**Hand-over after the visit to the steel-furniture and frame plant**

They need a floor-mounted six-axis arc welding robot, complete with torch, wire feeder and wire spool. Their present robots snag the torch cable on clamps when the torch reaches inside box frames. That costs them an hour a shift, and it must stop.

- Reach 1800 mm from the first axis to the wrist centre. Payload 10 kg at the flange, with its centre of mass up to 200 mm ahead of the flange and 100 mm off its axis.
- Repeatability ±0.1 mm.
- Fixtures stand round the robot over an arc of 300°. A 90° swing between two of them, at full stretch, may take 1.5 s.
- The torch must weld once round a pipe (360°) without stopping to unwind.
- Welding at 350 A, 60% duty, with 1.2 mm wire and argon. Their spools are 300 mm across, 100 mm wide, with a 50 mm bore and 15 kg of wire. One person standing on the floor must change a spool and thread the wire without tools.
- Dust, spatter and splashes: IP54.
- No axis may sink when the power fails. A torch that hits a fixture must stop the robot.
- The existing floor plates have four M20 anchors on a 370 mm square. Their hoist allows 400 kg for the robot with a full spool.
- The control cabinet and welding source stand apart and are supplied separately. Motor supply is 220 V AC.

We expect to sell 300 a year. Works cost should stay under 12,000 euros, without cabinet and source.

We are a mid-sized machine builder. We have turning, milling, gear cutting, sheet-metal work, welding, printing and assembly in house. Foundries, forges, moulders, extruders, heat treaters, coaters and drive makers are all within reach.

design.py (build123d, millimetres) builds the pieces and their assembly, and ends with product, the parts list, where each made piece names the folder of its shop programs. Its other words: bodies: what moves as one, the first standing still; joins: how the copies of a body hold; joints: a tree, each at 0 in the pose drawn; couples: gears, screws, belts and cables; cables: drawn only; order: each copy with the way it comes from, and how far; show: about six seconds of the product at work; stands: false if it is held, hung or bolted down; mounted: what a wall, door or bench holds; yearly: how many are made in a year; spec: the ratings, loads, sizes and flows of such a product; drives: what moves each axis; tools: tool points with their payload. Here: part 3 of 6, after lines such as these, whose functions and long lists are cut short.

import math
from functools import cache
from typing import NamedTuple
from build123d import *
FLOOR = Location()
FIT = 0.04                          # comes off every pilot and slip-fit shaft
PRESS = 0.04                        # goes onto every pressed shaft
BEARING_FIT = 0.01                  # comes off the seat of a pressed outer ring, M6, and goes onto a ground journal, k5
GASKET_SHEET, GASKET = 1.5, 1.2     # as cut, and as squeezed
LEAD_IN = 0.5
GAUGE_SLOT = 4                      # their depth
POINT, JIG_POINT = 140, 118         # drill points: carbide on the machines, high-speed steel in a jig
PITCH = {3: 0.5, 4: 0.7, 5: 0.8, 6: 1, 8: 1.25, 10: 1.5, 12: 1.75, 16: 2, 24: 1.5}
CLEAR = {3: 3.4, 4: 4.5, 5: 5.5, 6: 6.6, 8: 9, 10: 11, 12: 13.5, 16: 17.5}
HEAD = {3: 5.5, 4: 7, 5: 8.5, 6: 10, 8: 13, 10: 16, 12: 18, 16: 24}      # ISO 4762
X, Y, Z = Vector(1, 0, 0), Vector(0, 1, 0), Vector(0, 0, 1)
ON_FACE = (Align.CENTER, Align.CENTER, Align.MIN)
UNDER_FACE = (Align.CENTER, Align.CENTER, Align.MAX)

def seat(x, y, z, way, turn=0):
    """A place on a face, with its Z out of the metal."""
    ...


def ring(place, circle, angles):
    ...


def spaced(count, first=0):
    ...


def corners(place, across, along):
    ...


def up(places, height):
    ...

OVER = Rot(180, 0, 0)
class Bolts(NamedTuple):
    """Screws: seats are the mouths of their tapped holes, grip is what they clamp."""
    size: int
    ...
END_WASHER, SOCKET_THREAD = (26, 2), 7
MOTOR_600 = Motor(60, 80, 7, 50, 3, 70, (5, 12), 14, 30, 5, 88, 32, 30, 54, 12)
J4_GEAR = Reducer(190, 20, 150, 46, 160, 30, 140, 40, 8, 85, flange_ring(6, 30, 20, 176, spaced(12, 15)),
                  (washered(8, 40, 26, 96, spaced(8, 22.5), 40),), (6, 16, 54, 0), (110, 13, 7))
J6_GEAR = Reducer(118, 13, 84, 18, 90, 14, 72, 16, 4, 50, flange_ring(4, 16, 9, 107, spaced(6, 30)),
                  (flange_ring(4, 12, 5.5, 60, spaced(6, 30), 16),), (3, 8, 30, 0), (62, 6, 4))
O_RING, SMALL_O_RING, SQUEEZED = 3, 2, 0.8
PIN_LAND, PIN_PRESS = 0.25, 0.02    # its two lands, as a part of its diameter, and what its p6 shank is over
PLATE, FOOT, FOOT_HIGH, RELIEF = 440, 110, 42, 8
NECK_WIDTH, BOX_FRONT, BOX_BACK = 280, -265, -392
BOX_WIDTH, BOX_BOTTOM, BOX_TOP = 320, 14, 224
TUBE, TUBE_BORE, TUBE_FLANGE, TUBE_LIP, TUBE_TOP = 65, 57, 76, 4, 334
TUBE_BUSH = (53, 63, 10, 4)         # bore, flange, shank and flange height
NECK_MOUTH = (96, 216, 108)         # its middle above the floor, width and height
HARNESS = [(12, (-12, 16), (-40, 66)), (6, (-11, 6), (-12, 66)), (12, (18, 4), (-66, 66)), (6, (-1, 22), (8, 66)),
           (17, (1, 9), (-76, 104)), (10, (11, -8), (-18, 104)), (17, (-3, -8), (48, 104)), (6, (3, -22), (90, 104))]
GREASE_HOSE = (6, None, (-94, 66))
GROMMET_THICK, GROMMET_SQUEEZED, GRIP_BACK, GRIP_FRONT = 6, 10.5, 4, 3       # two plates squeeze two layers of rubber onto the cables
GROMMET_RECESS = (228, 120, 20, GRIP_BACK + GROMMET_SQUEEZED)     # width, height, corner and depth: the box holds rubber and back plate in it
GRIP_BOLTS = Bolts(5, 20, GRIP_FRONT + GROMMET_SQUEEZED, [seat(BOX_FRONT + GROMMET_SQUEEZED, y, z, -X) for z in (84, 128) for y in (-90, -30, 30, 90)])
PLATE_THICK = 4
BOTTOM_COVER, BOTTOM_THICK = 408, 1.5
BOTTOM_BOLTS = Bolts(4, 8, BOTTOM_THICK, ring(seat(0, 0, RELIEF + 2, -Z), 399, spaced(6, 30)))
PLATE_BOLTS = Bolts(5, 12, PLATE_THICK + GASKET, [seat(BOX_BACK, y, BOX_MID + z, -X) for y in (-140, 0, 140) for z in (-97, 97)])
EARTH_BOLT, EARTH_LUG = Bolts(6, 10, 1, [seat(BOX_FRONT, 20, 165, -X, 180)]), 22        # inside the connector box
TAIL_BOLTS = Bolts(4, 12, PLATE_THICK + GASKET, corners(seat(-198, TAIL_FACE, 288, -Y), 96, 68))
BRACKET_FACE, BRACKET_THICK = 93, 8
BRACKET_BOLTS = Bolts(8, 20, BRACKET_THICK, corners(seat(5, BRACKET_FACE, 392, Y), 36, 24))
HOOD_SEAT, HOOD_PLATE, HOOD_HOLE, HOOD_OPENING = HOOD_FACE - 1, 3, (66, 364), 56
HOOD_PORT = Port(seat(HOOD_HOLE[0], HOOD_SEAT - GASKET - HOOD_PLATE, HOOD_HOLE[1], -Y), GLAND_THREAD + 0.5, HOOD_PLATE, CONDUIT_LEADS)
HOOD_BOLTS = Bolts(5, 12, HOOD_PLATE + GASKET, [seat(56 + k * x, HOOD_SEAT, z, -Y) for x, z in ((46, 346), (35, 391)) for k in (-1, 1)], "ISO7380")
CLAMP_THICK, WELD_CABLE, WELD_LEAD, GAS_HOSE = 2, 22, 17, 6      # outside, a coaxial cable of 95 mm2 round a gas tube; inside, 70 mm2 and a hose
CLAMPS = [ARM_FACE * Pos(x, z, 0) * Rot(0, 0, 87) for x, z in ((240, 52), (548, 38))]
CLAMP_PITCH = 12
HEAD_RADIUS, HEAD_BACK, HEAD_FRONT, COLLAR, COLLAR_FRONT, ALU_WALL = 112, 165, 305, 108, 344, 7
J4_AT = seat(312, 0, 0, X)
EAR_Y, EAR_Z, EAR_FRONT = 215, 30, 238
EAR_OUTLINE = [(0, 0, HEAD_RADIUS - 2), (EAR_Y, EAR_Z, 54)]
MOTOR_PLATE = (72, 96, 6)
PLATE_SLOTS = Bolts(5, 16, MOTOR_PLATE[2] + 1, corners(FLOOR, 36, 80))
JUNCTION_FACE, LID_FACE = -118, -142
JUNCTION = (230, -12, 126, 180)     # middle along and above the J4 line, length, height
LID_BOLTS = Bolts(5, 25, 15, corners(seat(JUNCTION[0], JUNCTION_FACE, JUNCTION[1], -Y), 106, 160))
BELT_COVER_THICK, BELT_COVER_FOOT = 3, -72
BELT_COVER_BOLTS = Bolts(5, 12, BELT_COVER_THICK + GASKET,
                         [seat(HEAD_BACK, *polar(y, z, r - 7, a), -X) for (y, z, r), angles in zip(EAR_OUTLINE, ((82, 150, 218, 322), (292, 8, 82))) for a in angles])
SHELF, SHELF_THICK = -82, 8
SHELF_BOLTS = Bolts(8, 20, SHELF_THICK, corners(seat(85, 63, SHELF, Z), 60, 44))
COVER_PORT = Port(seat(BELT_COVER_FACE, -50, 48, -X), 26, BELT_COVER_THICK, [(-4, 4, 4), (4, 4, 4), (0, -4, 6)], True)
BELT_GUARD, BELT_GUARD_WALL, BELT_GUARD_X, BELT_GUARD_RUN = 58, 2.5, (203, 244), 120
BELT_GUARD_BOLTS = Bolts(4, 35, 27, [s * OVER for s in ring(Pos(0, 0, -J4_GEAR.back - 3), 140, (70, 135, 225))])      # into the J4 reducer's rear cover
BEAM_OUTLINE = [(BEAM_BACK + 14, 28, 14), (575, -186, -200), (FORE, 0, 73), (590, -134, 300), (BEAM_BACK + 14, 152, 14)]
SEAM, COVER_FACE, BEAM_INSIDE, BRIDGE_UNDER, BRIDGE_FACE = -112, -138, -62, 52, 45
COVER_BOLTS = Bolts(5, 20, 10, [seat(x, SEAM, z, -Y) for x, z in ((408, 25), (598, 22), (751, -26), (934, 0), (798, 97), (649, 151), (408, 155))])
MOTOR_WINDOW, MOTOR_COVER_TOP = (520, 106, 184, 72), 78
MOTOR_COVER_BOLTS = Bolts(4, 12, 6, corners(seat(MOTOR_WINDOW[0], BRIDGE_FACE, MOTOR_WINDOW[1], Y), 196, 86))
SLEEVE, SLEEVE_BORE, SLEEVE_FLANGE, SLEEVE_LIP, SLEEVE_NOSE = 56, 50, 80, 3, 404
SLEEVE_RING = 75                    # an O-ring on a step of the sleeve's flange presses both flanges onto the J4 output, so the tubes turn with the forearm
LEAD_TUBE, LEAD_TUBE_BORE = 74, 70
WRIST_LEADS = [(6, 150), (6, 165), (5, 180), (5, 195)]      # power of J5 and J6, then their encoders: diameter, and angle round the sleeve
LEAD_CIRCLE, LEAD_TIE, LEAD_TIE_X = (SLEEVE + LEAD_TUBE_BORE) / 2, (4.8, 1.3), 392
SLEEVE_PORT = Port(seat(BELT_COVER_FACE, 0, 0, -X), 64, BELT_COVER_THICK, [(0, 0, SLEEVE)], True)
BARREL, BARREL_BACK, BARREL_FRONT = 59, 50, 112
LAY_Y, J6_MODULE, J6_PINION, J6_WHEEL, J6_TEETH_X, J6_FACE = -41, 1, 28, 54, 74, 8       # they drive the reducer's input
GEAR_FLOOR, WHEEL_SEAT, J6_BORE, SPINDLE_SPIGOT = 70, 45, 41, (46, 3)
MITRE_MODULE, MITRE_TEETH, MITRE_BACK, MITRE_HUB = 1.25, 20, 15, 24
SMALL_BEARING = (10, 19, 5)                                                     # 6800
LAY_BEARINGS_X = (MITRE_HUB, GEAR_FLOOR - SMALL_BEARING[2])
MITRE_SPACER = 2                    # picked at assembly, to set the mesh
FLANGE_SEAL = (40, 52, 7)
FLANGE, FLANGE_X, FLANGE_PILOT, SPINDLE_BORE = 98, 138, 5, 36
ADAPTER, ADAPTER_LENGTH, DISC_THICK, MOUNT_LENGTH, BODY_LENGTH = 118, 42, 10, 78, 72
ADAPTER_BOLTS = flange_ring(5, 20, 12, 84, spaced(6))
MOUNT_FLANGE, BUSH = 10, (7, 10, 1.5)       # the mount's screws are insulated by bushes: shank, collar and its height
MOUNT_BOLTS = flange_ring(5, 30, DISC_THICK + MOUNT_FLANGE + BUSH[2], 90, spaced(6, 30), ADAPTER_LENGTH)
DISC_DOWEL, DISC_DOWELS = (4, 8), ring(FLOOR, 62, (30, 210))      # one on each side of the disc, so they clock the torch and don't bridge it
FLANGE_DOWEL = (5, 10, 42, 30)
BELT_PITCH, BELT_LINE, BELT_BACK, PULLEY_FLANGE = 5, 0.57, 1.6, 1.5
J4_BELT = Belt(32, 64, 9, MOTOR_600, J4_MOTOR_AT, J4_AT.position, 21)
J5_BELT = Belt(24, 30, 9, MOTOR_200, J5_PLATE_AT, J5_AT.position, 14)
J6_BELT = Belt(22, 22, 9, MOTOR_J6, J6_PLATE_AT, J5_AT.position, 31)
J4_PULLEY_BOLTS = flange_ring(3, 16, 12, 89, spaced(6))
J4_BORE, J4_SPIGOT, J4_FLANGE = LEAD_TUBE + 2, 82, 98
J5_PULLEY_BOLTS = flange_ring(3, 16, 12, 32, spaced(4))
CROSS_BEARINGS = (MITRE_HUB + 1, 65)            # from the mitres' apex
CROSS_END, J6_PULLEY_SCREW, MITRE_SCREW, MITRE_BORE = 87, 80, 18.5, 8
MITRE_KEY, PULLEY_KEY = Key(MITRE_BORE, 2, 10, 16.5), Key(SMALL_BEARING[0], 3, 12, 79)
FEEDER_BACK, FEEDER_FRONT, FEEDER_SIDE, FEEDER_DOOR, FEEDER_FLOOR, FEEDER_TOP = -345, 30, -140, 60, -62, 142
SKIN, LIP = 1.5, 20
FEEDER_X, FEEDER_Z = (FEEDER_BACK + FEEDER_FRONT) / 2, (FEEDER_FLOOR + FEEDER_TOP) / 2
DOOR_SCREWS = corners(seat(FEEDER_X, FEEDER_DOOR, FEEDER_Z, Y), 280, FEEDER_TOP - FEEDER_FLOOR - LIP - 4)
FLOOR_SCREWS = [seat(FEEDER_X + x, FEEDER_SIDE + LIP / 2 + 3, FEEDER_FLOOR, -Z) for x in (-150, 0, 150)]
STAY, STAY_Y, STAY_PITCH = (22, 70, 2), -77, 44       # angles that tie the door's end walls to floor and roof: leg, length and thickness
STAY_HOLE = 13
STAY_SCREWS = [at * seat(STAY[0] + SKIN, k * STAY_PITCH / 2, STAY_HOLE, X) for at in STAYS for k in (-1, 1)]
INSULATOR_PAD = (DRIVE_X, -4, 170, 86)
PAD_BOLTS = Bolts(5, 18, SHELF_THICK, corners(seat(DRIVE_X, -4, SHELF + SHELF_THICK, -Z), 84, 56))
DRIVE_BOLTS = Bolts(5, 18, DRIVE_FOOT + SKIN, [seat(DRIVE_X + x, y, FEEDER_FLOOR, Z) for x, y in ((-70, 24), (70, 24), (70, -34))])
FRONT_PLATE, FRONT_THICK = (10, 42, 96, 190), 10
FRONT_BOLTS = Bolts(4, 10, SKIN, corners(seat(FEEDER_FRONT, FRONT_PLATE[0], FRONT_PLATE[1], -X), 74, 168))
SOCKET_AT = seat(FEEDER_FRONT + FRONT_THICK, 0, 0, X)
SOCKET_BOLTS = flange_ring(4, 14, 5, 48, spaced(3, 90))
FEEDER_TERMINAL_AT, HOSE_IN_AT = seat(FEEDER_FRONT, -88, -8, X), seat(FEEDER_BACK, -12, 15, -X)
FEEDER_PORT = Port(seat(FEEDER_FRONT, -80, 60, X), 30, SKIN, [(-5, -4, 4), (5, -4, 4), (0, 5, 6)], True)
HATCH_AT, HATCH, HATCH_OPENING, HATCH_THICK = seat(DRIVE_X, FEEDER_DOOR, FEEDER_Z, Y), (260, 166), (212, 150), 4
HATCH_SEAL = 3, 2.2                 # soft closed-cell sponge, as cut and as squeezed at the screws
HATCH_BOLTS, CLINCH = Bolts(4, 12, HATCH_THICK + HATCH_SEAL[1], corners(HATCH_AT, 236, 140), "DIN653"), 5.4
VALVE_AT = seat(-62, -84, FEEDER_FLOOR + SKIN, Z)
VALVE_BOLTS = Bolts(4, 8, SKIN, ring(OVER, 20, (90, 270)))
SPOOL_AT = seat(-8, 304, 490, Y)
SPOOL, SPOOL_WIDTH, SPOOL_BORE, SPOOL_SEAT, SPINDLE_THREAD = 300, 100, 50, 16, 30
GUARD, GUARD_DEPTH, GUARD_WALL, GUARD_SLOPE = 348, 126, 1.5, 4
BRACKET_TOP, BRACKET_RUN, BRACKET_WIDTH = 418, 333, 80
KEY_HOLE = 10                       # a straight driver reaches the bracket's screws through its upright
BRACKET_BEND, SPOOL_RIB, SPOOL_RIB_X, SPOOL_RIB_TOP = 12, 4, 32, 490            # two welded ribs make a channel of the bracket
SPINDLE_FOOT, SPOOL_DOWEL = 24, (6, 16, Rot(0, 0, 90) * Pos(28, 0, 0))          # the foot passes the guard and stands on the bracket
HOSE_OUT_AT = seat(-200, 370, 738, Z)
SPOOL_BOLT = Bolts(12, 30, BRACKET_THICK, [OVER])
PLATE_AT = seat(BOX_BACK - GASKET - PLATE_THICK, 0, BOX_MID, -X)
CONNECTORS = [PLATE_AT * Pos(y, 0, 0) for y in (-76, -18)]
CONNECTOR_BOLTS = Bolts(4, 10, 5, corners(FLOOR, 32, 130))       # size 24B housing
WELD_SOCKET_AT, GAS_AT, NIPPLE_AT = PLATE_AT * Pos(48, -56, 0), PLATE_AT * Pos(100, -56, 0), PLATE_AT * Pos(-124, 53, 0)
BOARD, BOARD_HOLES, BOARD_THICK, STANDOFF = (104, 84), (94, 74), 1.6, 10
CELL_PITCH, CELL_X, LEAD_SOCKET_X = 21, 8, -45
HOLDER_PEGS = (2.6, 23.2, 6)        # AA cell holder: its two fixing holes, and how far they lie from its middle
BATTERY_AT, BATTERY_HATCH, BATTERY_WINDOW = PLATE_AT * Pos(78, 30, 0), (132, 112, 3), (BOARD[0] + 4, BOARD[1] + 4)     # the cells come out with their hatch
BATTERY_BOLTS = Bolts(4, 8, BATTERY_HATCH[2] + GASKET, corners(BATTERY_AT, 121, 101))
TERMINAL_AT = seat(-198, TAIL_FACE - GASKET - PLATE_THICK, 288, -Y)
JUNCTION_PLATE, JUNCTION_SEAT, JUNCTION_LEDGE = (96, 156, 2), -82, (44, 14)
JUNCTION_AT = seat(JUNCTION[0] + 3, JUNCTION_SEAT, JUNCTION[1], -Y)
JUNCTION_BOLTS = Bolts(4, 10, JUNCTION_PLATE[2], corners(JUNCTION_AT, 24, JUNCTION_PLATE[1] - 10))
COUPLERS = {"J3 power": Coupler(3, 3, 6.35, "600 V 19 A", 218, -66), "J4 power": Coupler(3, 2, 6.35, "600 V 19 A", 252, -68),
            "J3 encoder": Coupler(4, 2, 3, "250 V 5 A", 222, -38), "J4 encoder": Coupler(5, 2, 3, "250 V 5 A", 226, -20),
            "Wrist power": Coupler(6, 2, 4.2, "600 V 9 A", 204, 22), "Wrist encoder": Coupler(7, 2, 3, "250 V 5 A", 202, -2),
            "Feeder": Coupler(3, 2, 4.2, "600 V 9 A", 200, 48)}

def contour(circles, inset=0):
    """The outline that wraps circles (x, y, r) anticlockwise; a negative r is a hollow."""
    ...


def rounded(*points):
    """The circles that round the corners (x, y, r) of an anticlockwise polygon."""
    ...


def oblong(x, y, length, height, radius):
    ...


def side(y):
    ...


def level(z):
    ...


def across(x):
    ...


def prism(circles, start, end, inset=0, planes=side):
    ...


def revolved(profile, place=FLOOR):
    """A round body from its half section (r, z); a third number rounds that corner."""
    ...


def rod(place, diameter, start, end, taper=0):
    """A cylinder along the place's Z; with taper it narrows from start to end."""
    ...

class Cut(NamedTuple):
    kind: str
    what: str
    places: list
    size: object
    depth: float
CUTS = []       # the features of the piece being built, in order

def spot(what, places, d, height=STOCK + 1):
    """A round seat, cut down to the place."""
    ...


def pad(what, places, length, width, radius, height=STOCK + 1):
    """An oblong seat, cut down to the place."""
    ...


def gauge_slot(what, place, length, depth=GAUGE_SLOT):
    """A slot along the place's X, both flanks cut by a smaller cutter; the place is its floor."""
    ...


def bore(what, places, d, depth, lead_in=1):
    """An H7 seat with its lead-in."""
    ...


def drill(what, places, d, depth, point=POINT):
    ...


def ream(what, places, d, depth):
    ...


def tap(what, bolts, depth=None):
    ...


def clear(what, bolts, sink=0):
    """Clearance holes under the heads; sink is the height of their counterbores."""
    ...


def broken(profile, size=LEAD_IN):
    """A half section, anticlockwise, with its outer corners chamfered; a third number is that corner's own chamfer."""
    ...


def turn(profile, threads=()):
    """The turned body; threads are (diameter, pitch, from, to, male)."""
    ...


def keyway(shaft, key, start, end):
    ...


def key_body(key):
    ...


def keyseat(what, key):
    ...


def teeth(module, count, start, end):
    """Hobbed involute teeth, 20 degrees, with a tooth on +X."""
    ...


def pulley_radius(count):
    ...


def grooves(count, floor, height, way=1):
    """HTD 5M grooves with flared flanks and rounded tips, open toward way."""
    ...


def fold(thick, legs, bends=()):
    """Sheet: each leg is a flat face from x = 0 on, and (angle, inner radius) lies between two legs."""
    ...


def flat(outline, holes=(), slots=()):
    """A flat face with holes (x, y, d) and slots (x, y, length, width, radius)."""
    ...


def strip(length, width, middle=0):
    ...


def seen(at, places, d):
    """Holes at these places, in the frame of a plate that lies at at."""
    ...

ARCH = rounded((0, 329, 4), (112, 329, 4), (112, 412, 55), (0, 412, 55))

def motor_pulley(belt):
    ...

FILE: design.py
def make_j5_motor_pulley():
    return motor_pulley(J5_BELT)


def make_j6_motor_pulley():
    return motor_pulley(J6_BELT)


def rim_of(belt, start, end):
    """The toothed rim and outer flange of a driven pulley."""
    radius = pulley_radius(belt.large)
    return [(radius, start), (radius, end - PULLEY_FLANGE), (radius + 3, end - PULLEY_FLANGE), (radius + 3, end)]


def make_j4_pulley():
    end = J4_PULLEY_BOLTS.grip
    with BuildPart() as pulley:
        turn([(J4_SPIGOT / 2, 0), *rim_of(J4_BELT, 0, end), (J4_BORE / 2, end), (J4_BORE / 2, 4), (J4_SPIGOT / 2, 4)])
        grooves(J4_BELT.large, end - PULLEY_FLANGE, end - PULLEY_FLANGE, -1)
        drill("pulley screws", [s * OVER for s in J4_PULLEY_BOLTS.seats], CLEAR[3], end + 0.5)
    return pulley.part


def make_j5_pulley():
    end, (_, outer, wide) = J5_PULLEY_BOLTS.grip, SMALL_BEARING
    with BuildPart() as pulley:
        turn([(11, 0), *rim_of(J5_BELT, 0, end), ((outer - BEARING_FIT) / 2, end), ((outer - BEARING_FIT) / 2, end - wide), (8.25, end - wide), (8.25, 3), (11, 3)])
        grooves(J5_BELT.large, end - PULLEY_FLANGE, end - PULLEY_FLANGE, -1)
        drill("pulley screws", [s * OVER for s in J5_PULLEY_BOLTS.seats], CLEAR[3], end + 0.5)
    return pulley.part


J6_SET_SCREW = Bolts(4, 8, 0, [seat(pulley_radius(J6_BELT.large), 0, J6_PULLEY_SCREW, X)], "ISO4026")


def make_j6_pulley():
    start, hole = CROSS_BEARINGS[1] + SMALL_BEARING[2], SMALL_BEARING[0] / 2
    with BuildPart() as pulley:
        turn([(hole, start), (6.25, start), (6.25, start + 1), (9, start + 1), (9, start + 4), *rim_of(J6_BELT, start + 4, CROSS_END), (hole, CROSS_END)])
        grooves(J6_BELT.large, CROSS_END - PULLEY_FLANGE, CROSS_END - PULLEY_FLANGE - start - 4, -1)
        keyway(PULLEY_KEY.shaft, PULLEY_KEY.size, start, CROSS_END)
        tap("set screw", J6_SET_SCREW, pulley_radius(J6_BELT.large) - hole + 2)
    return pulley.part


SMALL_JOURNAL, MITRE_END = SMALL_BEARING[0] + BEARING_FIT, [(0, 10), (MITRE_BORE / 2 - 0.01, 10), (MITRE_BORE / 2 - 0.01, MITRE_HUB - MITRE_SPACER / 2)]


def make_cross_shaft():
    journal, spacer = SMALL_JOURNAL / 2, SMALL_BEARING[0] / 2 - 0.05
    with BuildPart() as shaft:
        turn([*MITRE_END, (spacer, MITRE_END[-1][1]), (spacer, MITRE_HUB), (6.25, MITRE_HUB), (6.25, CROSS_BEARINGS[0]),
              (journal, CROSS_BEARINGS[0]), (journal, CROSS_END), (0, CROSS_END)])
        keyseat("the mitre's keyseat", MITRE_KEY)
        keyseat("the pulley's keyseat", PULLEY_KEY)
    return shaft.part


def make_lay_shaft():
    journal, tip = SMALL_JOURNAL / 2, J6_MODULE * (J6_PINION + 2) / 2
    shoulder, front = LAY_BEARINGS_X[1] + SMALL_BEARING[2], J6_TEETH_X + J6_FACE + 1
    with BuildPart() as shaft:
        turn([*MITRE_END, (journal, MITRE_END[-1][1]), (journal, shoulder), (6.25, shoulder), (6.25, J6_TEETH_X - 1), (tip, J6_TEETH_X - 1), (tip, front), (0, front)])
        keyseat("the mitre's keyseat", MITRE_KEY)
        teeth(J6_MODULE, J6_PINION, J6_TEETH_X - 1, front)
    return shaft.part


def make_j6_wheel():
    """Pressed onto the hollow input of the J6 reducer, whose far end rests meanwhile on a tube put through the output's wider bore."""
    hole, tip, end = (WHEEL_SEAT - PRESS) / 2, J6_MODULE * (J6_WHEEL + 2) / 2, J6_TEETH_X + J6_FACE
    with BuildPart() as wheel:
        turn([(hole, J6_TEETH_X), (tip, J6_TEETH_X), (tip, end), (hole, end)])
        teeth(J6_MODULE, J6_WHEEL, J6_TEETH_X, end)
    return wheel.part


SEAL_X = GEAR_FLOOR - FLANGE_SEAL[2] - 1

def make_spindle():
    """The tool flange: 98 pilot, six M5 on 84, a 5 dowel and a 36 bore. Its tube keeps the torch cable off the reducer's fast input; its collar has J6's zero slot."""
    tube, spigot, rim, back = FLANGE_SEAL[0] / 2, (SPINDLE_SPIGOT[0] - FIT) / 2, FLANGE / 2 - 0.05, BARREL_FRONT + J6_GEAR.out_z
    shoulder, collar, on_axis = back - SPINDLE_SPIGOT[1] + LEAD_IN, FLANGE_X - FLANGE_PILOT - LEAD_IN, Pos(0, 0, BARREL_FRONT)
    with BuildPart() as spindle:
        turn([(SPINDLE_BORE / 2, SEAL_X - 2, 0.8), (tube, SEAL_X - 2, 0.8), (tube, shoulder), (spigot, shoulder), (spigot, back),
              (BARREL, back), (BARREL, collar), (rim, collar), (rim, FLANGE_X), (SPINDLE_BORE / 2, FLANGE_X)])
        gauge_slot("J6 zero", Pos(BARREL + 1, 0, back - LEAD_IN), 2 * GAUGE_SLOT + 4, collar - back)
        clear("J6 output screws", J6_GEAR.out_bolts[0].at(on_axis), FLANGE_X - back - J6_GEAR.out_bolts[0].grip)
        ream("J6 dowel", on_axis * J6_GEAR.dowel_seat * Pos(0, 0, FLANGE_X - back), J6_GEAR.dowel[0], FLANGE_X - back + 1)
        tap("tool screws", ADAPTER_BOLTS.at(Pos(0, 0, FLANGE_X)), 12)
        ream("tool dowel", ring(Pos(0, 0, FLANGE_X), 2 * FLANGE_DOWEL[2], [FLANGE_DOWEL[3]]), FLANGE_DOWEL[0], FLANGE_DOWEL[1] / 2)
    return spindle.part


def make_torch_adapter():
    with BuildPart() as adapter:
        turn([(FLANGE / 2, -FLANGE_PILOT), (ADAPTER / 2, -FLANGE_PILOT, 1), (ADAPTER / 2, ADAPTER_LENGTH, 1), (24, ADAPTER_LENGTH), (24, 0), (FLANGE / 2, 0)])
        pad("screw notches", [p * Pos(10, 0, 0) for p in ADAPTER_BOLTS.heads], 34, 14, 7, ADAPTER_LENGTH - ADAPTER_BOLTS.grip)
        clear("flange screws", ADAPTER_BOLTS)
        tap("mount screws", MOUNT_BOLTS)
        ream("dowel", [p * OVER for p in ring(FLOOR, 2 * FLANGE_DOWEL[2], [FLANGE_DOWEL[3]])], FLANGE_DOWEL[0], FLANGE_DOWEL[1] / 2 + 1)
        ream("disc dowel", DISC_DOWELS[0] * Pos(0, 0, ADAPTER_LENGTH), DISC_DOWEL[0], DISC_DOWEL[1] / 2)
        drill("pin spanner holes", [Rot(0, 0, a) * seat(ADAPTER / 2, 0, ADAPTER_BOLTS.grip / 2 - 1, X) for a in spaced(6)], 5, 6, JIG_POINT)
    return adapter.part


def make_insulating_disc():
    with BuildPart() as disc:
        turn([(20, -4), (24 - FIT, -4), (24 - FIT, 0), (ADAPTER / 2, 0), (ADAPTER / 2, DISC_THICK, 1.5), (20, DISC_THICK)])
        drill("mount screws", up(MOUNT_BOLTS.seats, DISC_THICK - ADAPTER_LENGTH), CLEAR[5], DISC_THICK + 0.5)
        ream("adapter's dowel", DISC_DOWELS[0] * OVER, DISC_DOWEL[0], DISC_DOWEL[1] / 2 + 0.5)
        ream("mount's dowel", DISC_DOWELS[1] * Pos(0, 0, DISC_THICK), DISC_DOWEL[0], DISC_DOWEL[1] / 2)
    return disc.part


def make_bore_sleeve():
    """The wrist leads pass its flange, where they are sealed with silicone, and are tied to its nose."""
    start, nose = HEAD_BACK - 10 - J4_AT.position.X, SLEEVE_NOSE - J4_AT.position.X
    outer, flange, lip = SLEEVE / 2 - 0.1, SLEEVE_FLANGE / 2 - 0.1, J4_GEAR.out_z + SLEEVE_LIP
    step = lip + SLEEVE_LIP - SQUEEZED * SMALL_O_RING
    with BuildPart() as sleeve:
        turn([(SLEEVE_BORE / 2, start, 1), (outer, start), (outer, lip), (flange, lip, 0.2), (flange, step, 0.2), (SLEEVE_RING / 2, step),
              (SLEEVE_RING / 2, lip + SLEEVE_LIP, 0.2), (outer, lip + SLEEVE_LIP), (outer, nose), (SLEEVE_BORE / 2, nose, 1)])
        for d, angle in WRIST_LEADS:
            drill("lead holes", ring(Pos(0, 0, lip + SLEEVE_LIP), LEAD_CIRCLE, [angle]), d + 0.2, SLEEVE_LIP + 0.5)
    return sleeve.part


def make_lead_tube():
    start, lip = BELT_GUARD_X[0] - 1 - J4_AT.position.X, J4_GEAR.out_z
    outer, flange = LEAD_TUBE / 2 - 0.1, SLEEVE_FLANGE / 2 - 0.1
    with BuildPart() as tube:
        turn([(LEAD_TUBE_BORE / 2, start, 1), (outer, start), (outer, lip), (flange, lip), (flange, lip + SLEEVE_LIP), (LEAD_TUBE_BORE / 2, lip + SLEEVE_LIP)])
    return tube.part


SPOOL_END = SPOOL_SEAT + SPOOL_WIDTH
BRAKE_WASHER, BRAKE_SQUEEZE, BRAKE_PLATE, SPINDLE_FLAT = (84, 3), 0.3, 2, 13
BRAKE_PLATE_Z = SPOOL_END + BRAKE_WASHER[1] - BRAKE_SQUEEZE


def make_spool_spindle():
    journal, thread = SPOOL_BORE / 2 - 0.1, SPINDLE_THREAD / 2
    with BuildPart() as spindle:
        turn([(0, 0), (SPINDLE_FOOT / 2, 0), (SPINDLE_FOOT / 2, GUARD_WALL), (40, GUARD_WALL), (40, SPOOL_SEAT), (journal, SPOOL_SEAT), (journal, SPOOL_END - 6, 1.5),
              (thread, SPOOL_END - 6), (thread, SPOOL_END + 24, 1.5), (0, SPOOL_END + 24)],
             [(SPINDLE_THREAD, 2, SPOOL_END + 24, SPOOL_END - 1, True)])
        tap("bracket screw", SPOOL_BOLT)
        ream("dowel", SPOOL_DOWEL[2] * Pos(0, 0, GUARD_WALL) * OVER, SPOOL_DOWEL[0], SPOOL_DOWEL[1] / 2)
        pad("flat for the brake plate", seat(SPINDLE_FLAT, 0, SPOOL_END + 15, X), 32, 32, 6, thread - SPINDLE_FLAT + 1)
    return spindle.part


def make_brake_plate():
    """Sits on the spindle's flat, so the spool can't drag the nut round."""
    with BuildSketch() as hole:
        Circle(SPINDLE_THREAD / 2 + 0.3)
        split(bisect_by=across(SPINDLE_FLAT + 0.3), keep=Keep.BOTTOM)
    with BuildPart() as plate:
        fold(BRAKE_PLATE, [(Face(Wire.make_circle(BRAKE_WASHER[0] / 2)) - hole.face()).face()])
    return plate.part


def make_spool_nut():
    with BuildPart() as nut:
        turn([(SPINDLE_THREAD / 2, 0, 0), (45, 0, 1), (45, 18, 2), (SPINDLE_THREAD / 2, 18, 0)], [(SPINDLE_THREAD, 2, 18, 0, False)])
        spot("finger flutes", ring(Pos(0, 0, 6), 96, spaced(6)), 24, 12)
    return nut.part


def guard_section(inset, depth=GUARD_DEPTH):
    radius = GUARD / 2 - inset
    return [(0, inset), (radius, inset, 16 - inset), (radius + (depth - inset) * math.tan(math.radians(GUARD_SLOPE)), depth), (0, depth)]


# The wire crosses the wall within 19 round and 26 along of the window's middle, from a full spool to an empty one
WIRE_WINDOW, GUARD_TURN = (64, 76, 16), Rot(0, 0, -148)


def make_spool_guard():
    with BuildPart() as guard:
        add(revolved(guard_section(0)))
        add(revolved(guard_section(GUARD_WALL)), mode=Mode.SUBTRACT)
        drill("spindle foot", Pos(0, 0, GUARD_WALL), SPINDLE_FOOT + 0.5, 3)
        drill("dowel", GUARD_TURN.inverse() * SPOOL_DOWEL[2] * Pos(0, 0, GUARD_WALL), CLEAR[6], 3)
        pad("wire window", seat(GUARD / 2 - 4, 0, SPOOL_SEAT + SPOOL_WIDTH / 2, X), *WIRE_WINDOW, 14)
    return guard.part


# ---------------------------------------------------------------- printed piece
def make_belt_guard():
    back, front = BELT_GUARD_X
    outline = [(0, 0, BELT_GUARD), (EAR_Y, EAR_Z, pulley_radius(J4_BELT.small) + 9)]
    with BuildPart() as guard:
        add(prism(outline, back, front, planes=across))
        add(prism(outline, back + BELT_GUARD_WALL, front, BELT_GUARD_WALL, across), mode=Mode.SUBTRACT)
        split(bisect_by=side(BELT_GUARD_RUN))
        with Locations((EAR_FRONT - 9, BELT_GUARD, 0)):         # it passes behind the ear's wall
            Box(40, BELT_GUARD_RUN, 200, align=(Align.MIN, Align.MIN, Align.CENTER), mode=Mode.SUBTRACT)
        add(rod(seat(0, 0, 0, X), LEAD_TUBE + 1, back, front), mode=Mode.SUBTRACT)
        for screw in BELT_GUARD_BOLTS.at(J4_AT).heads:
            x, y, z = screw.position
            web = prism([(y, z, 5), (0.75 * y, 0.75 * z, 5)], x, front, planes=across)
            add([web - prism(outline, back, front, BELT_GUARD_WALL / 2, across), rod(screw, 10, -BELT_GUARD_BOLTS.grip, 0)])
            pierced([screw], CLEAR[BELT_GUARD_BOLTS.size], BELT_GUARD_BOLTS.grip)
    return guard.part


# ---------------------------------------------------------------- milled pieces
def block(length, width, height):
    CUTS.append(Cut("block", "block", [FLOOR], (length, width), height))
    Box(length, width, height, align=ON_FACE)


PAD_AT = Pos(*INSULATOR_PAD[:2], SHELF + SHELF_THICK)


def make_feeder_insulator():
    thick = FEEDER_FLOOR - SHELF - SHELF_THICK
    with BuildPart() as insulator:
        block(*INSULATOR_PAD[2:], thick)
        tap("drive screws", DRIVE_BOLTS.at(PAD_AT.inverse()), thick + 2)
        tap("shelf screws", PAD_BOLTS._replace(seats=[PAD_AT.inverse() * s * OVER * Pos(0, 0, thick) for s in PAD_BOLTS.seats]), thick + 2)
    return insulator.part


FRONT_AT = seat(FEEDER_FRONT, *FRONT_PLATE[:2], X)


def make_front_plate():
    with BuildPart() as plate:
        block(*FRONT_PLATE[2:], FRONT_THICK)
        socket = FRONT_AT.inverse() * SOCKET_AT
        drill("torch socket", socket, 20, FRONT_THICK + 0.5)
        tap("socket screws", SOCKET_BOLTS.at(socket), FRONT_THICK + 2)
        tap("door screws", FRONT_BOLTS._replace(seats=[FRONT_AT.inverse() * s * OVER * Pos(0, 0, FRONT_THICK) for s in FRONT_BOLTS.seats]), FRONT_THICK + 2)
    return plate.part


# ---------------------------------------------------------------- sheet pieces
def make_connector_plate():
    at = PLATE_AT * Pos(0, 0, -PLATE_THICK)
    holes = seen(at, PLATE_BOLTS.seats, CLEAR[5]) + seen(at, [WELD_SOCKET_AT], 20.5) + seen(at, [GAS_AT, NIPPLE_AT], 12.5)
    windows = [(x, y, 35, 112, 3) for x, y, _ in seen(at, CONNECTORS, 0)] + [(x, y, *BATTERY_WINDOW, 3) for x, y, _ in seen(at, [BATTERY_AT], 0)]
    with BuildPart() as plate:
        fold(PLATE_THICK, [flat(contour(oblong(0, 0, BOX_WIDTH - 2, BOX_TOP - BOX_BOTTOM - 2, 7)), holes, windows)])
        for connector in CONNECTORS:
            tap("connector screws", CONNECTOR_BOLTS.at(at.inverse() * connector), PLATE_THICK + 2)
        tap("hatch screws", BATTERY_BOLTS.at(at.inverse()), PLATE_THICK + 2)
    return plate.part


def make_battery_hatch():
    thick = BATTERY_HATCH[2]
    with BuildPart() as hatch:
        fold(thick, [flat(frame(BATTERY_HATCH, 6), seen(BATTERY_AT, BATTERY_BOLTS.seats, CLEAR[4]))])
        drill("stand-offs", corners(Pos(0, 0, thick), *BOARD_HOLES), 4.2, thick + 0.5)
    return hatch.part


def make_junction_plate():
    windows = [(*seen(JUNCTION_AT, [c.at], 0)[0][:2], c.body[0] + 0.4, c.body[1] + 0.4, 0.5) for c in COUPLERS.values()]
    with BuildPart() as plate:
        fold(JUNCTION_PLATE[2], [flat(frame(JUNCTION_PLATE, 23), seen(JUNCTION_AT, JUNCTION_BOLTS.seats, CLEAR[4]), windows)])
    return plate.part


BOTTOM_COVER_AT = seat(0, 0, RELIEF + 2, -Z)


def make_bottom_cover():
    with BuildPart() as cover:
        fold(BOTTOM_THICK, [flat(Face(Wire.make_circle(BOTTOM_COVER / 2)), seen(BOTTOM_COVER_AT, BOTTOM_BOLTS.seats, CLEAR[4]))])
    return cover.part


TAIL_PLATE, TAIL_PLATE_AT = (112, 86), TERMINAL_AT * Pos(0, 0, -PLATE_THICK)


def make_tail_plate():
    with BuildPart() as plate:
        fold(PLATE_THICK, [flat(contour(oblong(0, 0, *TAIL_PLATE, 5)), [(0, 0, 20.5)] + seen(TAIL_PLATE_AT, TAIL_BOLTS.seats, CLEAR[4]))])
    return plate.part


BELT_COVER_AT = seat(HEAD_BACK - GASKET, 0, 0, -X)


def belt_room(inset=0):
    return (contour([(y, -z, r) for y, z, r in EAR_OUTLINE], inset) & Pos(0, -BELT_COVER_FOOT - inset - 150) * Face.make_rect(600, 300)).face()


def make_belt_cover():
    holes = [seen(BELT_COVER_AT, [port.at], port.hole)[0] for port in (SLEEVE_PORT, COVER_PORT)] + seen(BELT_COVER_AT, BELT_COVER_BOLTS.seats, CLEAR[5])
    with BuildPart() as cover:
        fold(BELT_COVER_THICK, [flat(belt_room(), holes)])
    return cover.part


def make_motor_plate():
    length, width, thick = MOTOR_PLATE
    slots = [(x, y, 11, 6, 0) for x, y, _ in seen(FLOOR, PLATE_SLOTS.seats, 0)]
    with BuildPart() as plate:
        fold(thick, [flat(contour(oblong(0, 0, length, width, 14)), [(0, 0, MOTOR_600.pilot - 2)], slots)])
        bore("motor pilot", Pos(0, 0, thick), MOTOR_600.pilot, thick + 0.5, LEAD_IN)
        tap("motor screws", MOTOR_600.bolts.at(Pos(0, 0, thick) * OVER), thick + 2)
    return plate.part


def make_end_washer():
    with BuildPart() as washer:
        fold(END_WASHER[1], [flat(Face(Wire.make_circle(END_WASHER[0] / 2)), [(0, 0, CLEAR[5])])])
    return washer.part


# Gaskets: each lies on the face that holds its cover's threads.
COVER_GASKET_AT, LID_GASKET_AT = seat(0, SEAM, 0, -Y), seat(JUNCTION[0], JUNCTION_FACE, JUNCTION[1], -Y)
MOTOR_GASKET_AT, BELT_GASKET_AT = seat(MOTOR_WINDOW[0], BRIDGE_FACE, MOTOR_WINDOW[1], Y), BELT_COVER_AT * Pos(0, 0, -GASKET)
PLATE_GASKET_AT, TAIL_GASKET_AT = PLATE_AT * Pos(0, 0, -PLATE_THICK - GASKET), TAIL_PLATE_AT * Pos(0, 0, -GASKET)


def gasket(at, outline, opening, bolts, eye=0, thick=GASKET_SHEET):
    with BuildSketch() as blank:
        add(outline)
        add(opening, mode=Mode.SUBTRACT)
        with Locations(*(p[:2] for p in seen(at, bolts.seats, 0))):
            if eye:
                Circle(eye / 2)
            Circle(CLEAR[bolts.size] / 2, mode=Mode.SUBTRACT)
    with BuildPart() as sheet:
        fold(thick, [blank.face()])
    return sheet.part


def frame(size, radius, inset=0):
    return contour(oblong(0, 0, size[0] - 2 * inset, size[1] - 2 * inset, radius))


def make_cover_gasket():
    return gasket(COVER_GASKET_AT, contour(BEAM_OUTLINE, 1), contour(BEAM_OUTLINE, ALU_WALL), COVER_BOLTS, 17)


def make_lid_gasket():
    return gasket(LID_GASKET_AT, frame(JUNCTION[2:], 12, 0.5), frame(JUNCTION[2:], 40, 6), LID_BOLTS)


def make_motor_gasket():
    return gasket(MOTOR_GASKET_AT, frame(MOTOR_WINDOW[2:], 10, -12.5), frame(MOTOR_WINDOW[2:], 15), MOTOR_COVER_BOLTS)


def make_belt_gasket():
    return gasket(BELT_GASKET_AT, belt_room(0.5), belt_room(14), BELT_COVER_BOLTS)


def make_plate_gasket():
    size = BOX_WIDTH, BOX_TOP - BOX_BOTTOM
    return gasket(PLATE_GASKET_AT, frame(size, 7, 1), frame(size, 7, 15), PLATE_BOLTS)


def make_tail_gasket():
    return gasket(TAIL_GASKET_AT, frame(TAIL_PLATE, 5, 0.5), frame(TAIL_PLATE, 12, 15), TAIL_BOLTS)


def make_battery_gasket():
    return gasket(BATTERY_AT, frame(BATTERY_HATCH, 6, 0.5), frame(BATTERY_WINDOW, 3), BATTERY_BOLTS)


def make_hatch_gasket():
    return gasket(HATCH_AT, frame(HATCH, 8, 0.5), frame(HATCH_OPENING, 10), HATCH_BOLTS, thick=HATCH_SEAL[0])


HOOD_SEAT_AT = seat(0, HOOD_SEAT, 0, -Y)


def make_hood_gasket():
    return gasket(HOOD_SEAT_AT, contour(ARCH, 0.5), Pos(*HOOD_HOLE) * Face(Wire.make_circle(HOOD_OPENING / 2)), HOOD_BOLTS)


def make_hood_plate():
    with BuildPart() as plate:
        fold(HOOD_PLATE, [flat(contour(ARCH), [(*HOOD_HOLE, HOOD_PORT.hole)] + seen(HOOD_SEAT_AT, HOOD_BOLTS.seats, CLEAR[5]))])
    return plate.part


GRIP_BACK_AT, GRIP_FRONT_AT = seat(BOX_FRONT + GROMMET_SQUEEZED, 0, 0, X), seat(BOX_FRONT - GRIP_FRONT, 0, 0, X)
HARNESS_GROMMETS = [GRIP_BACK_AT * Pos(0, 0, -GROMMET_SQUEEZED / 2 - k * GROMMET_THICK) for k in (0, 1)]
GRIP_OUTLINE = oblong(0, NECK_MOUTH[0], *GROMMET_RECESS[:3])


def harness_holes(play=0):
    return [(y, z, d + play) for d, _, (y, z) in HARNESS + [GREASE_HOSE]]


def make_harness_grommet():
    """Grips the cables in the mouth of the base's neck, 400 or more before they turn with the turret; they are threaded through before their contacts go into the connectors."""
    with BuildPart() as grommet:
        fold(GROMMET_THICK, [flat(contour(GRIP_OUTLINE, 0.3), harness_holes() + seen(GRIP_BACK_AT, GRIP_BOLTS.seats, CLEAR[5]))])
    return grommet.part


def make_grip_back_plate():
    with BuildPart() as plate:
        fold(GRIP_BACK, [flat(contour(GRIP_OUTLINE, 0.3), harness_holes(3))])
        tap("grip screws", GRIP_BOLTS.at(GRIP_BACK_AT.inverse()), GRIP_BACK + 2)
    return plate.part


def make_grip_front_plate():
    with BuildPart() as plate:
        fold(GRIP_FRONT, [flat(contour(GRIP_OUTLINE, 12), harness_holes(3) + seen(GRIP_FRONT_AT, GRIP_BOLTS.seats, CLEAR[5]))])
    return plate.part


SHELF_AT = Pos(0, 0, SHELF)


def make_feeder_shelf():
    outline = contour(rounded((-236, -42, 10), (-66, -42, 10), (-48, 26, 10), (132, 26, 8), (132, 100, 8), (-20, 100, 30), (-110, 36, 30), (-236, 36, 10)))
    with BuildPart() as shelf:
        fold(SHELF_THICK, [flat(outline, seen(SHELF_AT, SHELF_BOLTS.seats, CLEAR[8]) + seen(SHELF_AT, PAD_BOLTS.seats, 6))])
    return shelf.part


FLOOR_AT = Plane((FEEDER_X, FEEDER_DOOR - SKIN, FEEDER_FLOOR + LIP), -Z, -Y).location
HOOD_AT = Plane((FEEDER_X, FEEDER_SIDE + 2 * SKIN + LIP, FEEDER_FLOOR + SKIN), -Y, Z).location
DOOR_AT = Plane((FEEDER_BACK, FEEDER_SIDE, FEEDER_Z), Y, X).location


BEND, CASE_LENGTH = 2 * SKIN, FEEDER_FRONT - FEEDER_BACK - 2 * SKIN - 1
FLOOR_LEG = Plane((FEEDER_X, FEEDER_DOOR - SKIN - BEND, FEEDER_FLOOR), -Y, Z).location
LIP_HOLES = [y for _, y, _ in seen(FLOOR_LEG, DOOR_SCREWS[:2], 0)], LIP / 2 + 2 - BEND


def make_feeder_floor():
    holes = seen(FLOOR_LEG, DRIVE_BOLTS.seats, CLEAR[5]) + seen(FLOOR_LEG, VALVE_BOLTS.at(VALVE_AT).seats, CLEAR[4]) + seen(FLOOR_LEG, FLOOR_SCREWS, 4)
    legs = [flat(strip(LIP - BEND, CASE_LENGTH - 8), [(LIP - BEND - LIP_HOLES[1], y, 2.8) for y in LIP_HOLES[0]]),
            flat(strip(FEEDER_DOOR - SKIN - BEND - FEEDER_SIDE - 1, CASE_LENGTH), holes)]
    with BuildPart() as floor:
        fold(SKIN, legs, [(90, SKIN)])
    return floor.part


def make_feeder_hood():
    wide, high = FEEDER_DOOR - SKIN - FEEDER_SIDE - 2 * BEND, FEEDER_TOP - FEEDER_FLOOR - SKIN - 2 * BEND
    legs = [flat(strip(LIP, CASE_LENGTH - 8), seen(HOOD_AT, FLOOR_SCREWS, 2.8)),
            strip(high, CASE_LENGTH),
            strip(wide, CASE_LENGTH),
            flat(strip(LIP - BEND, CASE_LENGTH - 8), [(LIP_HOLES[1], y, 2.8) for y in LIP_HOLES[0]])]
    with BuildPart() as hood:
        fold(SKIN, legs, [(90, SKIN)] * 3)
    return hood.part


def make_feeder_door():
    bend, high = 2 * SKIN, FEEDER_TOP - FEEDER_FLOOR
    wide, length = FEEDER_DOOR - FEEDER_SIDE - bend, FEEDER_FRONT - FEEDER_BACK - 2 * bend
    side_at = Plane((FEEDER_BACK + bend, FEEDER_DOOR, FEEDER_Z), X, -Y).location
    front_at = Plane((FEEDER_FRONT, FEEDER_DOOR - bend, FEEDER_Z), -Y, -X).location
    front = seen(front_at, [SOCKET_AT], 62) + seen(front_at, FRONT_BOLTS.seats, CLEAR[4]) + seen(front_at,
        [FEEDER_TERMINAL_AT], 20.5) + seen(front_at, [FEEDER_PORT.at], FEEDER_PORT.hole)
    front_stays, back_stays = ([s for s in STAY_SCREWS if out * (s.position.X - FEEDER_X) > 0] for out in (1, -1))
    opening = [(x, y, *HATCH_OPENING, 10) for x, y, _ in seen(side_at, [HATCH_AT], 0)]
    legs = [flat(strip(wide, high), seen(DOOR_AT, [HOSE_IN_AT], 12.5) + seen(DOOR_AT, back_stays, 4)),
            flat(strip(length, high), seen(side_at, DOOR_SCREWS, 4) + seen(side_at, HATCH_BOLTS.seats, CLINCH), opening),
            flat(strip(wide, high), front + seen(front_at, front_stays, 4))]
    with BuildPart() as door:
        fold(SKIN, legs, [(90, SKIN)] * 2)
    return door.part


def make_feeder_stay():
    """Spot welded to floor or roof; two screws draw the door's end wall against it."""
    leg, length, thick = STAY
    holes = [(STAY_HOLE - 2 * thick, k * STAY_PITCH / 2, 2.8) for k in (-1, 1)]
    with BuildPart() as stay:
        fold(thick, [strip(leg - 2 * thick, length), flat(strip(leg - 2 * thick, length), holes)], [(90, thick)])
    return stay.part


def make_feeder_hatch():
    """Comes off by hand, to thread the wire and to change the rolls."""
    with BuildPart() as hatch:
        fold(HATCH_THICK, [flat(frame(HATCH, 8), seen(HATCH_AT, HATCH_BOLTS.seats, 5))])
    return hatch.part


BRACKET_AT = Plane((5, BRACKET_FACE, BRACKET_TOP), -Z, Y).location


def make_spool_bracket():
    radius = BRACKET_BEND
    bend, half = radius + BRACKET_THICK, BRACKET_WIDTH / 2
    upright_at = Plane((5, SPOOL_AT.position.Y, BRACKET_RUN + bend), Z, -Y).location
    tab_at = Plane((5, SPOOL_AT.position.Y + radius, HOSE_OUT_AT.position.Z - BRACKET_THICK), Y, Z).location
    spindle, hose = seen(upright_at, [SPOOL_AT], CLEAR[12])[0], seen(tab_at, [HOSE_OUT_AT], 12.5)[0]
    top = HOSE_OUT_AT.position.Z - BRACKET_RUN - 2 * bend
    with BuildSketch() as upright:
        Polygon((0, -half), (spindle[0] + 45, -half), (top - 30, hose[1] - 25), (top, hose[1] - 25), (top, hose[1] + 25),
                (top - 55, hose[1] + 25), (spindle[0] - 10, half + 20), (40, half), (0, half), align=None)
        fillet(upright.vertices().filter_by(lambda v: 1 < v.X < top - 1), 25)
    legs = [flat(strip(BRACKET_TOP - BRACKET_RUN - bend, BRACKET_WIDTH), seen(BRACKET_AT, BRACKET_BOLTS.seats, CLEAR[8])),
            strip(SPOOL_AT.position.Y - BRACKET_FACE - 2 * bend, BRACKET_WIDTH),
            flat(upright.face(), [spindle] + seen(upright_at, [SPOOL_AT * SPOOL_DOWEL[2]], SPOOL_DOWEL[0] + 0.2) + seen(upright_at, BRACKET_BOLTS.seats, KEY_HOLE)),
            flat(strip(hose[0] + 25, 50, hose[1]), [hose])]
    with BuildPart() as bracket:
        fold(BRACKET_THICK, legs, [(90, radius), (90, radius), (-90, radius)])
    return bracket.part


SPOOL_RIBS = [seat(BRACKET_AT.position.X + k * SPOOL_RIB_X - SPOOL_RIB / 2, BRACKET_FACE + BRACKET_THICK, BRACKET_RUN + BRACKET_THICK, X) for k in (-1, 1)]


def make_spool_rib():
    """Fillet welded to the bracket's foot, run and upright; its lower corners clear the bends."""
    length, corner = SPOOL_AT.position.Y - BRACKET_FACE - 2 * BRACKET_THICK, BRACKET_BEND + 2
    near, far = (top - BRACKET_RUN - BRACKET_THICK for top in (BRACKET_TOP - 6, SPOOL_RIB_TOP))
    with BuildSketch() as outline:
        Polygon((corner, 0), (length - corner, 0), (length, corner), (length, far), (length - 20, far), (length / 2, near), (0, near), (0, corner), align=None)
        fillet(outline.vertices().sort_by_distance((length / 2, near))[0], 60)
    with BuildPart() as rib:
        fold(SPOOL_RIB, [outline.face()])
    return rib.part


CLAMP_FOOT, CLAMP_HOLE, CLAMP_WIDTH, CLAMP_EYE, LINER_SQUEEZE = 15, 6, 24, WELD_CABLE / 2 + 2, 0.3
CLAMP_EYES = [at * seat(CLAMP_FOOT - CLAMP_HOLE + 2 * CLAMP_THICK + CLAMP_EYE, 0, CLAMP_EYE, Y) for at in CLAMPS]
LINER_LENGTH = CLAMP_WIDTH + 6

def make_cable_clamp():
    """Its two screws squeeze a rubber liner onto the welding cable, which has a loop of its own at J2 and at J3."""
    holes = [(CLAMP_HOLE, k * CLAMP_PITCH / 2, CLEAR[5]) for k in (-1, 1)]
    legs = [flat(strip(CLAMP_FOOT, CLAMP_WIDTH), holes), strip(CLAMP_EYE - 2 * CLAMP_THICK, CLAMP_WIDTH), strip(7, CLAMP_WIDTH)]
    with BuildPart() as clamp:
        fold(CLAMP_THICK, legs, [(90, CLAMP_THICK), (-180, CLAMP_EYE)])
    return clamp.part


def make_battery_board():
    with BuildPart() as board:
        Box(*BOARD, BOARD_THICK, align=ON_FACE)
        with GridLocations(*BOARD_HOLES, 2, 2):
            Hole(1.6)
        d, x, y = HOLDER_PEGS
        with Locations((CELL_X, 0)), GridLocations(0, CELL_PITCH, 1, 3), Locations((-x, y), (x, -y)):
            Hole(d / 2)
    return board.part


# ---------------------------------------------------------------- bought parts
def lathed(profile, size=0.3):
    with BuildPart() as part:
        add(revolved(broken(profile, size)))
    return part.part


def washer(inner, outer, thick, z=0, edge=0.3):
    return lathed([(inner / 2, z), (outer / 2, z), (outer / 2, z + thick), (inner / 2, z + thick)], edge)


def threaded(*patterns):
    """The tapped holes of a bought part."""
    for bolts in patterns:
        with Locations(*bolts.seats):
            Cylinder(bolts.size / 2, bolts.depth + 1, align=UNDER_FACE, mode=Mode.SUBTRACT)


def pierced(places, d, depth):
    with Locations(*places):
        Cylinder(d / 2, depth, align=UNDER_FACE, mode=Mode.SUBTRACT)


@cache
def make_screw(kind, size, length):
    tip, key = 0.6 * PITCH.get(size, 1), {3: 2.5, 4: 3, 5: 4, 6: 5, 8: 6, 10: 8, 12: 10}.get(size, 2)
    shank = [(0, -length), (size / 2 - tip, -length), (size / 2, tip - length), (size / 2, 0)]
    heads = {"ISO4762": lambda: [(HEAD[size] / 2, 0), (HEAD[size] / 2, 0.9 * size), (HEAD[size] / 2 - 0.1 * size, size), (0, size)],
             "ISO7380": lambda: [(0.95 * size, 0), (0.95 * size, 0.1 * size), (0.5 * size, 0.55 * size), (0, 0.55 * size)],
             "TAPPING": lambda: [(size, 0), (size, 0.4 * size), (0.6 * size, 0.7 * size), (0, 0.7 * size)],
             "PLUG": lambda: [(0.75 * size, 0), (0.75 * size, 3), (0, 3)],
             "DIN653": lambda: [(2 * size, 0), (2 * size, 3.5), (0, 3.5)],
             "DIN906": lambda: [(0, 0)],
             "ISO4026": lambda: [(0, 0)]}
    section = shank + heads[kind]()
    with BuildPart() as screw:
        add(revolved(section))
        if kind != "DIN653":
            with BuildSketch(level(section[-1][1])):
                RegularPolygon((key if kind == "ISO4762" else 0.5 * size) / 2, 6, major_radius=False)
            extrude(amount=-min(0.45 * size, 0.6 * length), mode=Mode.SUBTRACT)
    return screw.part


def make_nut(size, flats, thick):
    with BuildPart() as nut:
        with BuildSketch():
            RegularPolygon(flats / 2, 6, major_radius=False)
            Circle(size / 2, mode=Mode.SUBTRACT)
        extrude(amount=thick)
    return nut.part


def make_key(key):
    with BuildPart() as part:
        add(key_body(key))
    return part.part


def make_clinch_nut():
    return lathed([(2, -0.9), (CLINCH / 2, -0.9), (CLINCH / 2, 0), (3.95, 0), (3.95, 2), (2, 2)], 0)


def make_bush():
    shank, collar, high = BUSH
    return lathed([(2.6, -MOUNT_FLANGE), (shank / 2, -MOUNT_FLANGE), (shank / 2, 0), (collar / 2, 0), (collar / 2, high), (2.6, high)], 0.2)


def make_earth_lug():
    with BuildPart() as lug:
        with BuildSketch():
            Circle(6)
            Rectangle(12, 5.6, align=(Align.MIN, Align.CENTER))
            Circle(3.2, mode=Mode.SUBTRACT)
        extrude(amount=EARTH_BOLT.grip)
        add(rod(seat(0, 0, 3, X), 5.6, 11, EARTH_LUG))
    return lug.part


def make_dowel(d, length):
    return lathed([(0, 0), (d / 2, 0), (d / 2, length), (0, length)], 0.1 * d)


def make_diamond_pin(gear):
    """Its round shank lies under z = 0; its head bears on two lands, toward +Y and -Y, and is relieved along X."""
    d, half = gear.dowel[0], gear.dowel[1] / 2
    shank, head, land = (d + PIN_PRESS) / 2, (d - FIT) / 2, PIN_LAND * d / 2
    edge = math.sqrt(head ** 2 - land ** 2)
    with BuildPart() as pin:
        add(revolved([(0, -half), (0.8 * shank, -half), (shank, 0.1 * d - half), (shank, 0), (head, 0), (head, half - d / 3), (0.6 * head, half), (0, half)]))
        with BuildSketch():
            Polygon((land, -edge), (0.8 * head, 0), (land, edge), (d, edge), (d, -edge), align=None)
            mirror(about=Plane.YZ)
        extrude(amount=half, dir=Z, mode=Mode.SUBTRACT)
    return pin.part


def make_o_ring(inner, cord=O_RING):
    with BuildPart() as o_ring:
        Torus((inner + cord) / 2, cord / 2)
    return o_ring.part


def o_ring_groove(pilot):
    add(washer(pilot + 4, pilot + 12, SQUEEZED * O_RING, 0, 0), mode=Mode.SUBTRACT)


def make_stop_pin(stop):
    return lathed([(0, -stop.depth), (stop.pin / 2, -stop.depth), (stop.pin / 2, stop.proud), (0, stop.proud)], 2)


def make_stop_sleeve(stop):
    return washer(stop.pin - 0.6, stop.sleeve, stop.proud - 2, 0, 1)


def make_tube_bush():
    hole, flange, shank, high = TUBE_BUSH
    with BuildPart() as bush:
        add(revolved([(hole / 2, -shank, 1), (TUBE_BORE / 2 - LEAD_IN, -shank), (TUBE_BORE / 2, LEAD_IN - shank), (TUBE_BORE / 2, 0),
                      (flange / 2, 0), (flange / 2, high, 1), (hole / 2, high, 3.5)]))
    return bush.part


def make_inner_ring(bearing):
    return washer(bearing[0], bearing[0] + 0.32 * (bearing[1] - bearing[0]), bearing[2])


def make_outer_ring(bearing):
    return washer(bearing[0] + 0.32 * (bearing[1] - bearing[0]) + 0.1, bearing[1], bearing[2])


def make_lip_seal(shaft, outer, wide):
    r, big = shaft / 2, outer / 2
    return lathed([(r, 0), (r + 2, 0), (r + 2, wide - 2), (big - 1.5, wide - 2), (big - 1.5, 0), (big, 0), (big, wide), (r + 1, wide), (r + 1, 2), (r, 1)])


def motor_section(motor, start, end, less=0):
    """The frame, with its corners relieved for the flange screws."""
    notch = motor.circle / 2 / math.sqrt(2) - HEAD[motor.bolts.size] / 2 - 1.5
    with BuildSketch(level(start)) as section:
        Rectangle(motor.frame - less, motor.frame - less)
        with GridLocations(2 * notch + 60, 2 * notch + 60, 2, 2):
            RectangleRounded(60, 60, HEAD[motor.bolts.size] / 2, mode=Mode.SUBTRACT)
    extrude(section.sketch, end - start)


def motor_room(motor):
    """Half section of all that turns in a motor, from its back end forward to the shoulder."""
    back, d, r = -motor.stator, motor.shaft / 2, 0.27 * motor.frame
    brake, code = back - motor.brake / 2, back - motor.brake - motor.encoder / 2
    front = -motor.flange - 6
    return [(0, code - 2), (0.3 * motor.encoder_d, code - 2), (0.3 * motor.encoder_d, code), (d - 3, code),
            (d - 3, brake - 2), (r, brake - 2), (r, brake + 2), (d, brake + 2),
            (d, back + 8), (r, back + 8), (r, front), (d + 3, front)]


def motor_hollow(motor):
    section = motor_room(motor) + [(motor.shaft / 2 + 3, motor.pilot_height), (0, motor.pilot_height)]
    add([Pos(0, 0, z) * revolved([(r + 0.05 * (r > 0), h) for r, h in section]) for z in (-0.05, 0.05)], mode=Mode.SUBTRACT)


def motor_socket(place, thread):
    with Locations(place):
        Box(thread + 4, thread + 4, 8, align=UNDER_FACE)
        Cylinder(thread / 2, SOCKET_THREAD, align=ON_FACE)


def make_stator(motor):
    back = -motor.stator
    with BuildPart() as stator:
        with BuildSketch():
            Rectangle(motor.frame, motor.frame)
            Circle(motor.diagonal / 2, mode=Mode.INTERSECT)
        extrude(amount=-motor.flange)
        motor_section(motor, back, -motor.flange, 4)
        for band in (-motor.flange - 8, back):
            motor_section(motor, band, band + 8)
        add(washer(1, motor.pilot - FIT, motor.pilot_height + 1, -1, LEAD_IN))
        pierced(motor.bolts.heads, CLEAR[motor.bolts.size], motor.flange)
        motor_hollow(motor)
    return stator.part


def make_brake(motor):
    back = -motor.stator
    with BuildPart() as brake:
        motor_section(motor, back - motor.brake, back - 6, 2)
        motor_section(motor, back - 6, back, 6)
        if not motor.rear:
            motor_socket(motor.sockets[0], motor.socket)
        motor_hollow(motor)
    return brake.part


def make_encoder(motor):
    front = -motor.stator - motor.brake
    with BuildPart() as encoder:
        add(revolved([(0, front - motor.encoder), (motor.encoder_d / 2 - 1, front - motor.encoder, 4), (motor.encoder_d / 2, front), (0, front)]))
        for socket in motor.sockets[not motor.rear:]:
            motor_socket(socket, 12)
        motor_hollow(motor)
    return encoder.part


def make_rotor(motor):
    d = (motor.shaft - FIT / 2) / 2
    with BuildPart() as rotor:
        add(revolved(motor_room(motor) + [(motor.shaft / 2 + 3, motor.shoulder), (d, motor.shoulder), (d, motor.shaft_length - LEAD_IN),
                                          (d - LEAD_IN, motor.shaft_length), (0, motor.shaft_length)]))
        with BuildSketch(across(d - 2)) as key:
            with Locations((0, (motor.shoulder + motor.shaft_length) / 2)):
                SlotOverall(motor.shaft_length - motor.shoulder - 4, motor.key - FIT / 2, rotation=90)
        extrude(key.sketch, motor.key / 2 + 1.5)
        threaded(motor.end_bolt)
    return rotor.part


ANGLE_PLUGS = {12: (15, 20, 31), 23: (27, 36, 56)}      # by thread: the body's diameter, and the cable's outlet above the socket and from its axis


def plug_outlet(thread):
    _, high, long = ANGLE_PLUGS[thread]
    return seat(long, 0, high, X)
